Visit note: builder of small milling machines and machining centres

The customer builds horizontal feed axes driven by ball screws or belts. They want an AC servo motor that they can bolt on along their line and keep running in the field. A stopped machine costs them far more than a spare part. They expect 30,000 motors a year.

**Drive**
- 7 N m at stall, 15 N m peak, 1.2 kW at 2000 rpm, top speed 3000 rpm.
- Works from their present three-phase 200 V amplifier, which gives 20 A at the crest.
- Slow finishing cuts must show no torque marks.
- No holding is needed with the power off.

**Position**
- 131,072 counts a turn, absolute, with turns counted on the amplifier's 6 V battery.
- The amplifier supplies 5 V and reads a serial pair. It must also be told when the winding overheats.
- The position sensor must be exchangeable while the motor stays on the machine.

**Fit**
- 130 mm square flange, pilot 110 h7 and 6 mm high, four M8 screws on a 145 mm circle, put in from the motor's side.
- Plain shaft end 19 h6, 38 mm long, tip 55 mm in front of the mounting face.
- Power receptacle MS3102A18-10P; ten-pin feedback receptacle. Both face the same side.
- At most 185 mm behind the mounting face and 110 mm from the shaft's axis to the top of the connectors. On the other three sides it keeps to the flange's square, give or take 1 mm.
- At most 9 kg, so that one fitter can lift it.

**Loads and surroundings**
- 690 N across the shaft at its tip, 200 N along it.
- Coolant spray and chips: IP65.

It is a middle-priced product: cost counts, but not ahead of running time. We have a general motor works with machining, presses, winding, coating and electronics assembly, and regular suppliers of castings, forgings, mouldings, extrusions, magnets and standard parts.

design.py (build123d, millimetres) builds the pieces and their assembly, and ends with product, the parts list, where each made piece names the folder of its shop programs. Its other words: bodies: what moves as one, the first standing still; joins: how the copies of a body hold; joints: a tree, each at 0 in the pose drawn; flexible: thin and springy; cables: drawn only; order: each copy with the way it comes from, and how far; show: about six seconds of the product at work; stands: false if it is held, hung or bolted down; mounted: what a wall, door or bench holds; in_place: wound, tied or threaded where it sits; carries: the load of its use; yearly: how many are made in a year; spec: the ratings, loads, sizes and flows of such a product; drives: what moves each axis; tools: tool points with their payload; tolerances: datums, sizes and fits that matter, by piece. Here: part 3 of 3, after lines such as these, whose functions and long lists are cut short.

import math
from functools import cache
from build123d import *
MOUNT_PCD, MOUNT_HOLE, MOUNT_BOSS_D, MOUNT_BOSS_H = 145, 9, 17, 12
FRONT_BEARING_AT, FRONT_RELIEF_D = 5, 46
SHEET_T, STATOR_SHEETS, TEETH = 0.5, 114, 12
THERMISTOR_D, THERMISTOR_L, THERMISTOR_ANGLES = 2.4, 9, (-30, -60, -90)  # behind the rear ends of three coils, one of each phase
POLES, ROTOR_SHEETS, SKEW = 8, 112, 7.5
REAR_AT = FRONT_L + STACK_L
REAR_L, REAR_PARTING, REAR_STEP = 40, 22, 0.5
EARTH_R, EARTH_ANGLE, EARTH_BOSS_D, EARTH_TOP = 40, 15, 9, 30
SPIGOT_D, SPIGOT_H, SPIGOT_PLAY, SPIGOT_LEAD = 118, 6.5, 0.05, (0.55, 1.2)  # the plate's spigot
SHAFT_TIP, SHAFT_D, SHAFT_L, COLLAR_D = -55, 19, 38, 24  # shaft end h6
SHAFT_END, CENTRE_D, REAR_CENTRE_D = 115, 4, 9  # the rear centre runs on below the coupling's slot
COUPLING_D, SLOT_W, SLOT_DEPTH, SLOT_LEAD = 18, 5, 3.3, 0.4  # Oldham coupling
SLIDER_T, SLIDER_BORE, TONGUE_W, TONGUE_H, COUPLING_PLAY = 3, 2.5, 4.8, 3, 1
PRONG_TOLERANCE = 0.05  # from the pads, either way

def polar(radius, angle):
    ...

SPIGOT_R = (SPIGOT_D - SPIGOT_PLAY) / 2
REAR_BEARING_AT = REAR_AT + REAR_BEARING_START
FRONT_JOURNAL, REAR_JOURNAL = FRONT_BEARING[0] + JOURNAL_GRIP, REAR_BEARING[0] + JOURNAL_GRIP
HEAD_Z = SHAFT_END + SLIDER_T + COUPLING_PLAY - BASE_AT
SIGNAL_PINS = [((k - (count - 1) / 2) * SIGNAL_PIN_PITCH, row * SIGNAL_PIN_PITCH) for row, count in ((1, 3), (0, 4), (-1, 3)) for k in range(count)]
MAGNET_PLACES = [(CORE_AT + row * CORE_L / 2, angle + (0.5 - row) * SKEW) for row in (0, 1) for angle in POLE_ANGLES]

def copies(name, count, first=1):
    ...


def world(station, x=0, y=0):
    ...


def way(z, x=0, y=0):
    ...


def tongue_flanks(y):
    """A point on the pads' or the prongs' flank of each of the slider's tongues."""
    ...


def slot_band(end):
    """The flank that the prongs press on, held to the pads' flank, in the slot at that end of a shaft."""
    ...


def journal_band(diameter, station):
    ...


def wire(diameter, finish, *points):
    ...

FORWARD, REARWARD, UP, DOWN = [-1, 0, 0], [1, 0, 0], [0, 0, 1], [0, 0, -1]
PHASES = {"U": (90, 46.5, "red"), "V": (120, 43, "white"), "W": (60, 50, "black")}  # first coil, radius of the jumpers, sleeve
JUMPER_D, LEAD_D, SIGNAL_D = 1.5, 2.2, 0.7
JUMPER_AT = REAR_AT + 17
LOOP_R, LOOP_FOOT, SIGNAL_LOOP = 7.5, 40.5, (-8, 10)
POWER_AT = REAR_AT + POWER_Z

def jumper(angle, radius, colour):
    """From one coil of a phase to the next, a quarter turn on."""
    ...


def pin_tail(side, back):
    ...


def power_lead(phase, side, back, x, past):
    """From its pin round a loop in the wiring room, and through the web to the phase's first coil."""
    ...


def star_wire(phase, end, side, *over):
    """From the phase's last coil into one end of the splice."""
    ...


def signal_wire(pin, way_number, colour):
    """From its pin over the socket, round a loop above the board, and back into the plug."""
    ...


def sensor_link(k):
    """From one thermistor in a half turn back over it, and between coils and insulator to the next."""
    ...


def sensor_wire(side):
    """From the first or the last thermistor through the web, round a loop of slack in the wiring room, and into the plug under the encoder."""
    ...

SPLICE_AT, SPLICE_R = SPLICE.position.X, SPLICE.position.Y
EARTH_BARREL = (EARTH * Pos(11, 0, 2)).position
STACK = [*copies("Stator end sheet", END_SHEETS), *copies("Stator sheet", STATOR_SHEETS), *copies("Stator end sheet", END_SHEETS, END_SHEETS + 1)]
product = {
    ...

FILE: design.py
    "joins": [
        # the sheets are bonded by their baking varnish; liners, insulators and coils by the winding's resin
        *[[below, above, "glue"] for below, above in zip(STACK, STACK[1:])],
        *[[f"Rotor sheet-{k}", f"Rotor sheet-{k + 1}", "glue"] for k in range(1, ROTOR_SHEETS)],
        ["End insulator-1", STACK[0], "glue"], ["End insulator-2", STACK[-1], "glue"],
        *[[f"Slot liner-{k}", f"Coil-{k}", "glue"] for k in range(1, TEETH + 1)],
        *[[coil, "End insulator-2", "tie"] for coil in copies("Coil", TEETH)],
        ["Star splice-1", "End insulator-2", "glue"], *[[f"Thermistor-{k + 1}", f"Coil-{TEETH - k}", "glue"] for k in range(len(THERMISTOR_ANGLES))],
        *[[magnet, f"Rotor sheet-{ROTOR_SHEETS // 4}", "glue"] for magnet in copies("Magnet", POLES)],
        *[[magnet, f"Rotor sheet-{3 * ROTOR_SHEETS // 4}", "glue"] for magnet in copies("Magnet", POLES, POLES + 1)],
        ["Magnet band-1", "Magnet-1", "glue"], ["Magnet band-1", f"Magnet-{POLES + 1}", "glue"],
        ["Rotor sheet-1", "Shaft-1", "glue"], [f"Rotor sheet-{ROTOR_SHEETS}", "Shaft-1", "glue"],
        ["Balance ring-1", "Shaft-1", "glue"], ["Balance ring-2", "Shaft-1", "glue"],
        ["Nameplate-1", f"Stator sheet-{STATOR_SHEETS // 2}", "glue"], ["Encoder label-1", "Encoder cap-1", "glue"],
        ["Front bearing inner ring-1", "Shaft-1", "press"], ["Rear bearing inner ring-1", "Shaft-1", "press"],
        ["Front bearing outer ring-1", "Front housing-1", "press"], ["Shaft seal-1", "Front housing-1", "press"],
        ["Shaft circlip-1", "Shaft-1", "snap"],
        *[["Dowel sleeve-1", piece, "press"] for piece in ("Front housing-1", *copies("Stator sheet", STATOR_SHEETS), "Rear housing-1")],
        *[[ring, "Encoder base-1", "glue"] for ring in copies("Encoder bearing outer ring", 2)],
        *[[ring, "Encoder shaft-1", "press"] for ring in copies("Encoder bearing inner ring", 2)],
        ["Disc hub-1", "Encoder shaft-1", "glue"], ["Code disc-1", "Disc hub-1", "glue"],
        ["Stacking socket-1", "Detector board-1", "solder"], ["Stacking header-1", "Main board-1", "solder"],
        ["Lamp-1", "Main board-1", "solder"], ["Board socket-1", "Main board-1", "solder"], ["Thermistor socket-1", "Detector board-1", "solder"],
        ["Board plug-1", "Board socket-1", "press"], ["Thermistor plug-1", "Thermistor socket-1", "press"],  # the plugs latch
    ],
    "joints": [{"name": "shaft", "type": "hinge", "on": "frame", "moves": "rotor", "at": world(0), "axis": REARWARD}],
    # 160 turns a phase and 0.85 mWb a pole give 1.15 N m an ampere: 7 N m at 6.1 A, 15 N m at the amplifier's 20 A crest.
    # The back-EMF between lines is 139 V at the rated 2000 rpm; at 3000 rpm it is 208 V cold and 193 V warm.
    "drives": [{"joint": "shaft", "by": ["Coil-1", "Magnet-1"], "rated": 7, "peak": 15, "speed": 18000, "brake": False}],
    "tools": [{"on": "Shaft-1", "at": world(SHAFT_TIP), "payload_kg": 70}],
    # Motor rail: three phases, 200 V, 6 A rms and 20 A crest, from the amplifier to pins A, B and C, and by 1.25 mm2 leads to the
    #   first coil of U, V and W; four coils in series a phase, closed in the star splice. Pin D is earth, on a screw of its own.
    # Encoder rails: 5 V, 0.15 A from the amplifier, and 6 V from its battery, by the feedback receptacle and the keyed plug to the
    #   main board, with the serial pair and the shield. The main board limits the battery to 5 V, shuts it off while the supply is there, makes 3.3 V,
    #   holds the lamp's light constant, and feeds the detector board and reads its six signal pairs through the stacking connector.
    #   A TVS array at its socket guards the serial pair.
    # Thermistors: three in series, one on each phase, fed with 3.3 V through 2.2 kOhm, by two leads and a keyed plug to the detector board,
    #   and on to the main board, which reports an overheat alarm on the serial pair when they pass 2.2 kOhm, at about 140 C.
    # There is no brake or fan. The fuses, the overload trip and the stop circuit are the amplifier's, which cuts the motor rail.
    # Each lead has a loop of slack, so that its receptacle can be lifted out and soldered, and the encoder unplugged.
    "cables": [
        power_lead("U", -1, 1, 0, [world(JUMPER_AT + 1, 1, 43.5), way(-0.85, 0, 0.5)]),
        power_lead("V", -1, -1, -7.5, [world(JUMPER_AT - 1, -14.5, 38.5), way(-0.65, -0.75, -0.15)]),
        power_lead("W", 1, -1, 7.5, [world(JUMPER_AT - 0.5, 17.5, LOOP_FOOT), way(-0.3, 1, 0.05)]),
        wire(LEAD_D, "green plastic", pin_tail(1, 1), [world(POWER_AT + 8.5, 5, 56), way(0.7, 0.4, -0.55)], [world(POWER_AT + 13.5, 14, 48), way(0, 0.75, -0.65)],
             [world(REAR_AT + EARTH_TOP + 3, 26, 36), way(-0.1, 0.65, -0.75)],
             [[round(value, 2) for value in EARTH_BARREL], way(0, *polar(1, 285))]),
        *[jumper(first + 90 * k, radius, colour) for first, radius, colour in PHASES.values() for k in range(3)],
        star_wire("U", 1, 1, [world(JUMPER_AT - 0.5, PHASES["U"][1], 8), way(0.3, 0, 1)], [world(JUMPER_AT, 51.2, 12.2), way(-0.2, 1, 0)]),
        star_wire("V", 1, -1, [world(JUMPER_AT - 0.5, *polar(49, 28)), way(0.2, 0.8, -0.6)], [world(SPLICE_AT - 0.5, SPLICE_R - 0.5, 12), way(0, 0.25, -1)]),
        star_wire("W", -1, 0, [world(JUMPER_AT + 1, *polar(52, 341)), way(0, 0.5, 0.85)]),
        *[signal_wire(pin, k, colour) for k, (pin, colour) in enumerate(((3, "red"), (7, "black"), (4, "orange"), (5, "blue"), (9, "white"), (6, "green")))],
        sensor_wire(-1), sensor_wire(1), *[sensor_link(k) for k in range(len(THERMISTOR_ANGLES) - 1)],
    ],

    # The rotor is magnetised and balanced before it goes in, the tie bolts are tightened to 3 N m, and the encoder's zero is stored
    # with the rotor held by direct current. The stack's two joints and the tie bolts' heads take sealant, and the screws in metal
    # take threadlocker, all but the earth screw with its lock washer; these are no steps here
    "order": [
        # The stack is gauged under the baking press, and a sheet is added or left out to bring it within 0.25 of its length.
        # The wound stator is impregnated with resin, which sets every turn: the two phases in a slot stay 3 mm apart.
        {"group": "stator", "steps": [
            {"put": [STACK[0]]},
            *[{"put": [sheet], "from": REARWARD, "travel": 5} for sheet in STACK[1:]],
            {"put": ["Dowel sleeve-1"], "from": REARWARD, "travel": 65},
            {"put": copies("Slot liner", TEETH), "from": REARWARD, "travel": 66},
            {"put": ["End insulator-1"], "from": FORWARD, "travel": 10},
            {"put": ["End insulator-2"], "from": REARWARD, "travel": 10},
            {"put": copies("Coil", TEETH), "in_place": "wound"},
            {"put": ["Star splice-1", *copies("Thermistor", len(THERMISTOR_ANGLES))], "from": REARWARD, "travel": 12}]},
        # the core is stacked on a keyed mandrel and baked, and goes on the shaft as one pack
        {"group": "core", "steps": [
            {"put": ["Rotor sheet-1"]},
            *[{"put": [sheet], "from": REARWARD, "travel": 5} for sheet in copies("Rotor sheet", ROTOR_SHEETS - 1, 2)]]},
        {"group": "rotor", "steps": [
            {"put": ["Shaft-1"]},
            {"put": ["Balance ring-1"], "from": REARWARD, "travel": 95},
            {"put": ["@core"], "from": REARWARD, "travel": 87},
            *[{"put": [magnet], "from": way(0, *polar(1, angle)), "travel": 10} for magnet, (_, angle) in zip(copies("Magnet", 2 * POLES), MAGNET_PLACES)],
            {"put": ["Balance ring-2"], "from": REARWARD, "travel": 35},
            {"put": ["Magnet band-1"], "in_place": "wound"},
            {"put": ["Rear bearing inner ring-1", "Rear bearing outer ring-1"], "from": REARWARD, "travel": 25}]},
        {"group": "rear end", "steps": [
            {"put": ["Rear housing-1"]},
            {"put": ["Bearing shim-1"], "from": FORWARD, "travel": 27},
            {"put": ["Wave washer-1"], "from": FORWARD, "travel": 27},
            {"put": ["Bearing O-ring-1"], "from": FORWARD, "travel": 20}]},
        {"group": "plate", "steps": [{"put": ["Rear plate-1"]}, {"put": ["Plate O-ring-1"], "from": FORWARD, "travel": 10}]},
        {"group": "board", "steps": [
            {"put": ["Main board-1"]},
            {"put": ["Board socket-1"], "from": REARWARD, "travel": 10},
            {"put": ["Stacking header-1", "Lamp-1"], "from": FORWARD, "travel": 10}]},
        {"group": "detector", "steps": [
            {"put": ["Detector board-1"]},
            {"put": ["Stacking socket-1"], "from": REARWARD, "travel": 10},
            {"put": ["Thermistor socket-1"], "from": FORWARD, "travel": 10}]},
        {"group": "spindle", "steps": [
            {"put": ["Encoder shaft-1"]},
            {"put": ["Encoder bearing outer ring-2", "Encoder bearing inner ring-2"], "from": REARWARD, "travel": 22},
            {"put": ["Encoder spacer-1", "Encoder wave washer-1"], "from": REARWARD, "travel": 15},
            {"put": ["Encoder bearing outer ring-1", "Encoder bearing inner ring-1"], "from": REARWARD, "travel": 15}]},
        {"group": "receptacle", "steps": [
            {"put": ["Feedback receptacle shell-1", *copies("Feedback receptacle pin", len(SIGNAL_PINS))]},
            {"put": ["Feedback O-ring-1"], "from": DOWN, "travel": 8}]},
        {"group": "cap", "steps": [
            {"put": ["Encoder cap-1"]},
            {"put": ["@receptacle"], "from": UP, "travel": 15},
            {"put": copies("Feedback screw", 4), "from": UP, "travel": 20}]},
        # The spindle is bonded in with its preload on. The disc is centred by its tracks on the running spindle, to 0.003 under a
        # microscope, before its glue is cured; the detector board is then shifted for the best signals under a test lamp, and tightened.
        {"group": "encoder", "steps": [
            {"put": ["Encoder base-1"]},
            {"put": ["@spindle"], "from": FORWARD, "travel": 25},
            {"put": ["@detector"], "from": REARWARD, "travel": 15},
            {"put": copies("Detector screw", 2), "from": REARWARD, "travel": 15},
            {"put": ["Disc hub-1"], "from": REARWARD, "travel": 15},
            {"put": ["Code disc-1"], "from": REARWARD, "travel": 10},
            {"put": ["Dust ring-1"], "from": REARWARD, "travel": 15},
            {"put": ["@board"], "from": REARWARD, "travel": 15},
            {"put": copies("Board screw", 3), "from": REARWARD, "travel": 30},
            {"put": ["Board plug-1"], "from": UP, "travel": 30},
            {"put": ["O-ring-2"], "from": REARWARD, "travel": 30},
            {"put": ["@cap"], "from": REARWARD, "travel": 30},
            {"put": copies("Cap screw", 4), "from": REARWARD, "travel": 35},
            {"put": ["Thermistor plug-1"], "from": FORWARD, "travel": 15}]},
        {"put": ["Front housing-1"]},
        {"put": ["Front bearing outer ring-1", "Front bearing inner ring-1"], "from": REARWARD, "travel": 25},
        {"put": ["Bearing clamp-1"], "from": REARWARD, "travel": 10},
        {"put": copies("Clamp screw", 4), "from": REARWARD, "travel": 20},
        # the rotor is pressed into its front bearing in the open, against a sleeve under the inner ring
        {"put": ["@rotor"], "from": REARWARD, "travel": 85},
        {"put": ["Shaft circlip-1"], "from": FORWARD, "travel": 65},
        {"put": ["Shaft seal-1"], "from": FORWARD, "travel": 60},
        # The motor is closed with its shaft pointing up, between two centres. The stator rises on a guided table, which keeps its teeth
        # off the magnets; the rear end follows from below, so that shim and washer lie in their seat.
        {"put": ["@stator"], "from": REARWARD, "travel": 100},
        {"put": ["@rear end"], "from": REARWARD, "travel": 30},
        {"put": copies("Tie bolt", 4), "from": FORWARD, "travel": 106},
        {"put": ["Power gasket-1"], "from": UP, "travel": 10},
        {"put": ["Power receptacle shell-1", "Power receptacle insert-1", *copies("Power receptacle pin", 4)], "from": UP, "travel": 15},
        {"put": copies("Power screw", 4), "from": UP, "travel": 35},
        {"put": ["Earth terminal-1"], "from": REARWARD, "travel": 15},
        {"put": ["Earth washer-1"], "from": REARWARD, "travel": 15},
        {"put": ["Earth lock washer-1"], "from": REARWARD, "travel": 15},
        {"put": ["Earth screw-1"], "from": REARWARD, "travel": 25},
        {"put": ["@plate"], "from": REARWARD, "travel": 15},
        {"put": copies("Plate screw", 4), "from": REARWARD, "travel": 20},
        {"put": ["Coupling slider-1"], "from": REARWARD, "travel": 25},
        {"put": ["O-ring-1"], "from": REARWARD, "travel": 10},
        {"put": ["@encoder"], "from": REARWARD, "travel": 25},
        {"put": copies("Encoder screw", 4), "from": REARWARD, "travel": 45},
        {"put": ["Nameplate-1"], "from": UP, "travel": 40},
        {"put": ["Encoder label-1"], "from": REARWARD, "travel": 10},
    ],
    "show": [
        {"move": {"shaft": 90}, "seconds": 0.7}, {"move": {"shaft": 180}, "seconds": 0.7},
        {"move": {"shaft": 1080}, "seconds": 3, "steady": True}, {"move": {"shaft": 0}, "seconds": 1.6}],
    "carries": [{"on": ["Shaft-1"], "newtons": 690}],
    "tolerances": {
        "Coupling slider": {"datums": tongue_flanks(-SLOT_W / 2), "features": [{"at": point, "place": PRONG_TOLERANCE} for point in tongue_flanks(TONGUE_W / 2)]},
        "Shaft": {"features": [
            slot_band(Location((0, 0, SHAFT_END))), journal_band(FRONT_JOURNAL, FRONT_BEARING_AT + 1), journal_band(REAR_JOURNAL, REAR_BEARING_AT + 1)]},
        "Encoder shaft": {"features": [slot_band(Location((0, 0, HEAD_Z), (180, 0, 90)))]},
        "Rear housing": {"features": [{"at": [SPIGOT_D / 2, 0, REAR_L - SPIGOT_H / 2], "size": "H8"}]},
        "Rear plate": {"features": [{"at": [SPIGOT_R, 0, 1 - SPIGOT_H], "size": "h8"}]},
    },
    "stands": False,
    "mounted": ["Front housing-1"],
    "spec": {
        "size": [220, 130, 162], "grams": 7800, "volts": 200, "watts": 1200, "ip": 65,
        "mates": [["Front housing-1", f"PCD {MOUNT_PCD}"]],
        "loads": [{"joint": "shaft", "newton_metres": 15}, {"on": "Shaft-1", "newtons": 200, "way": REARWARD, "at": world(SHAFT_TIP)}],
    },
}
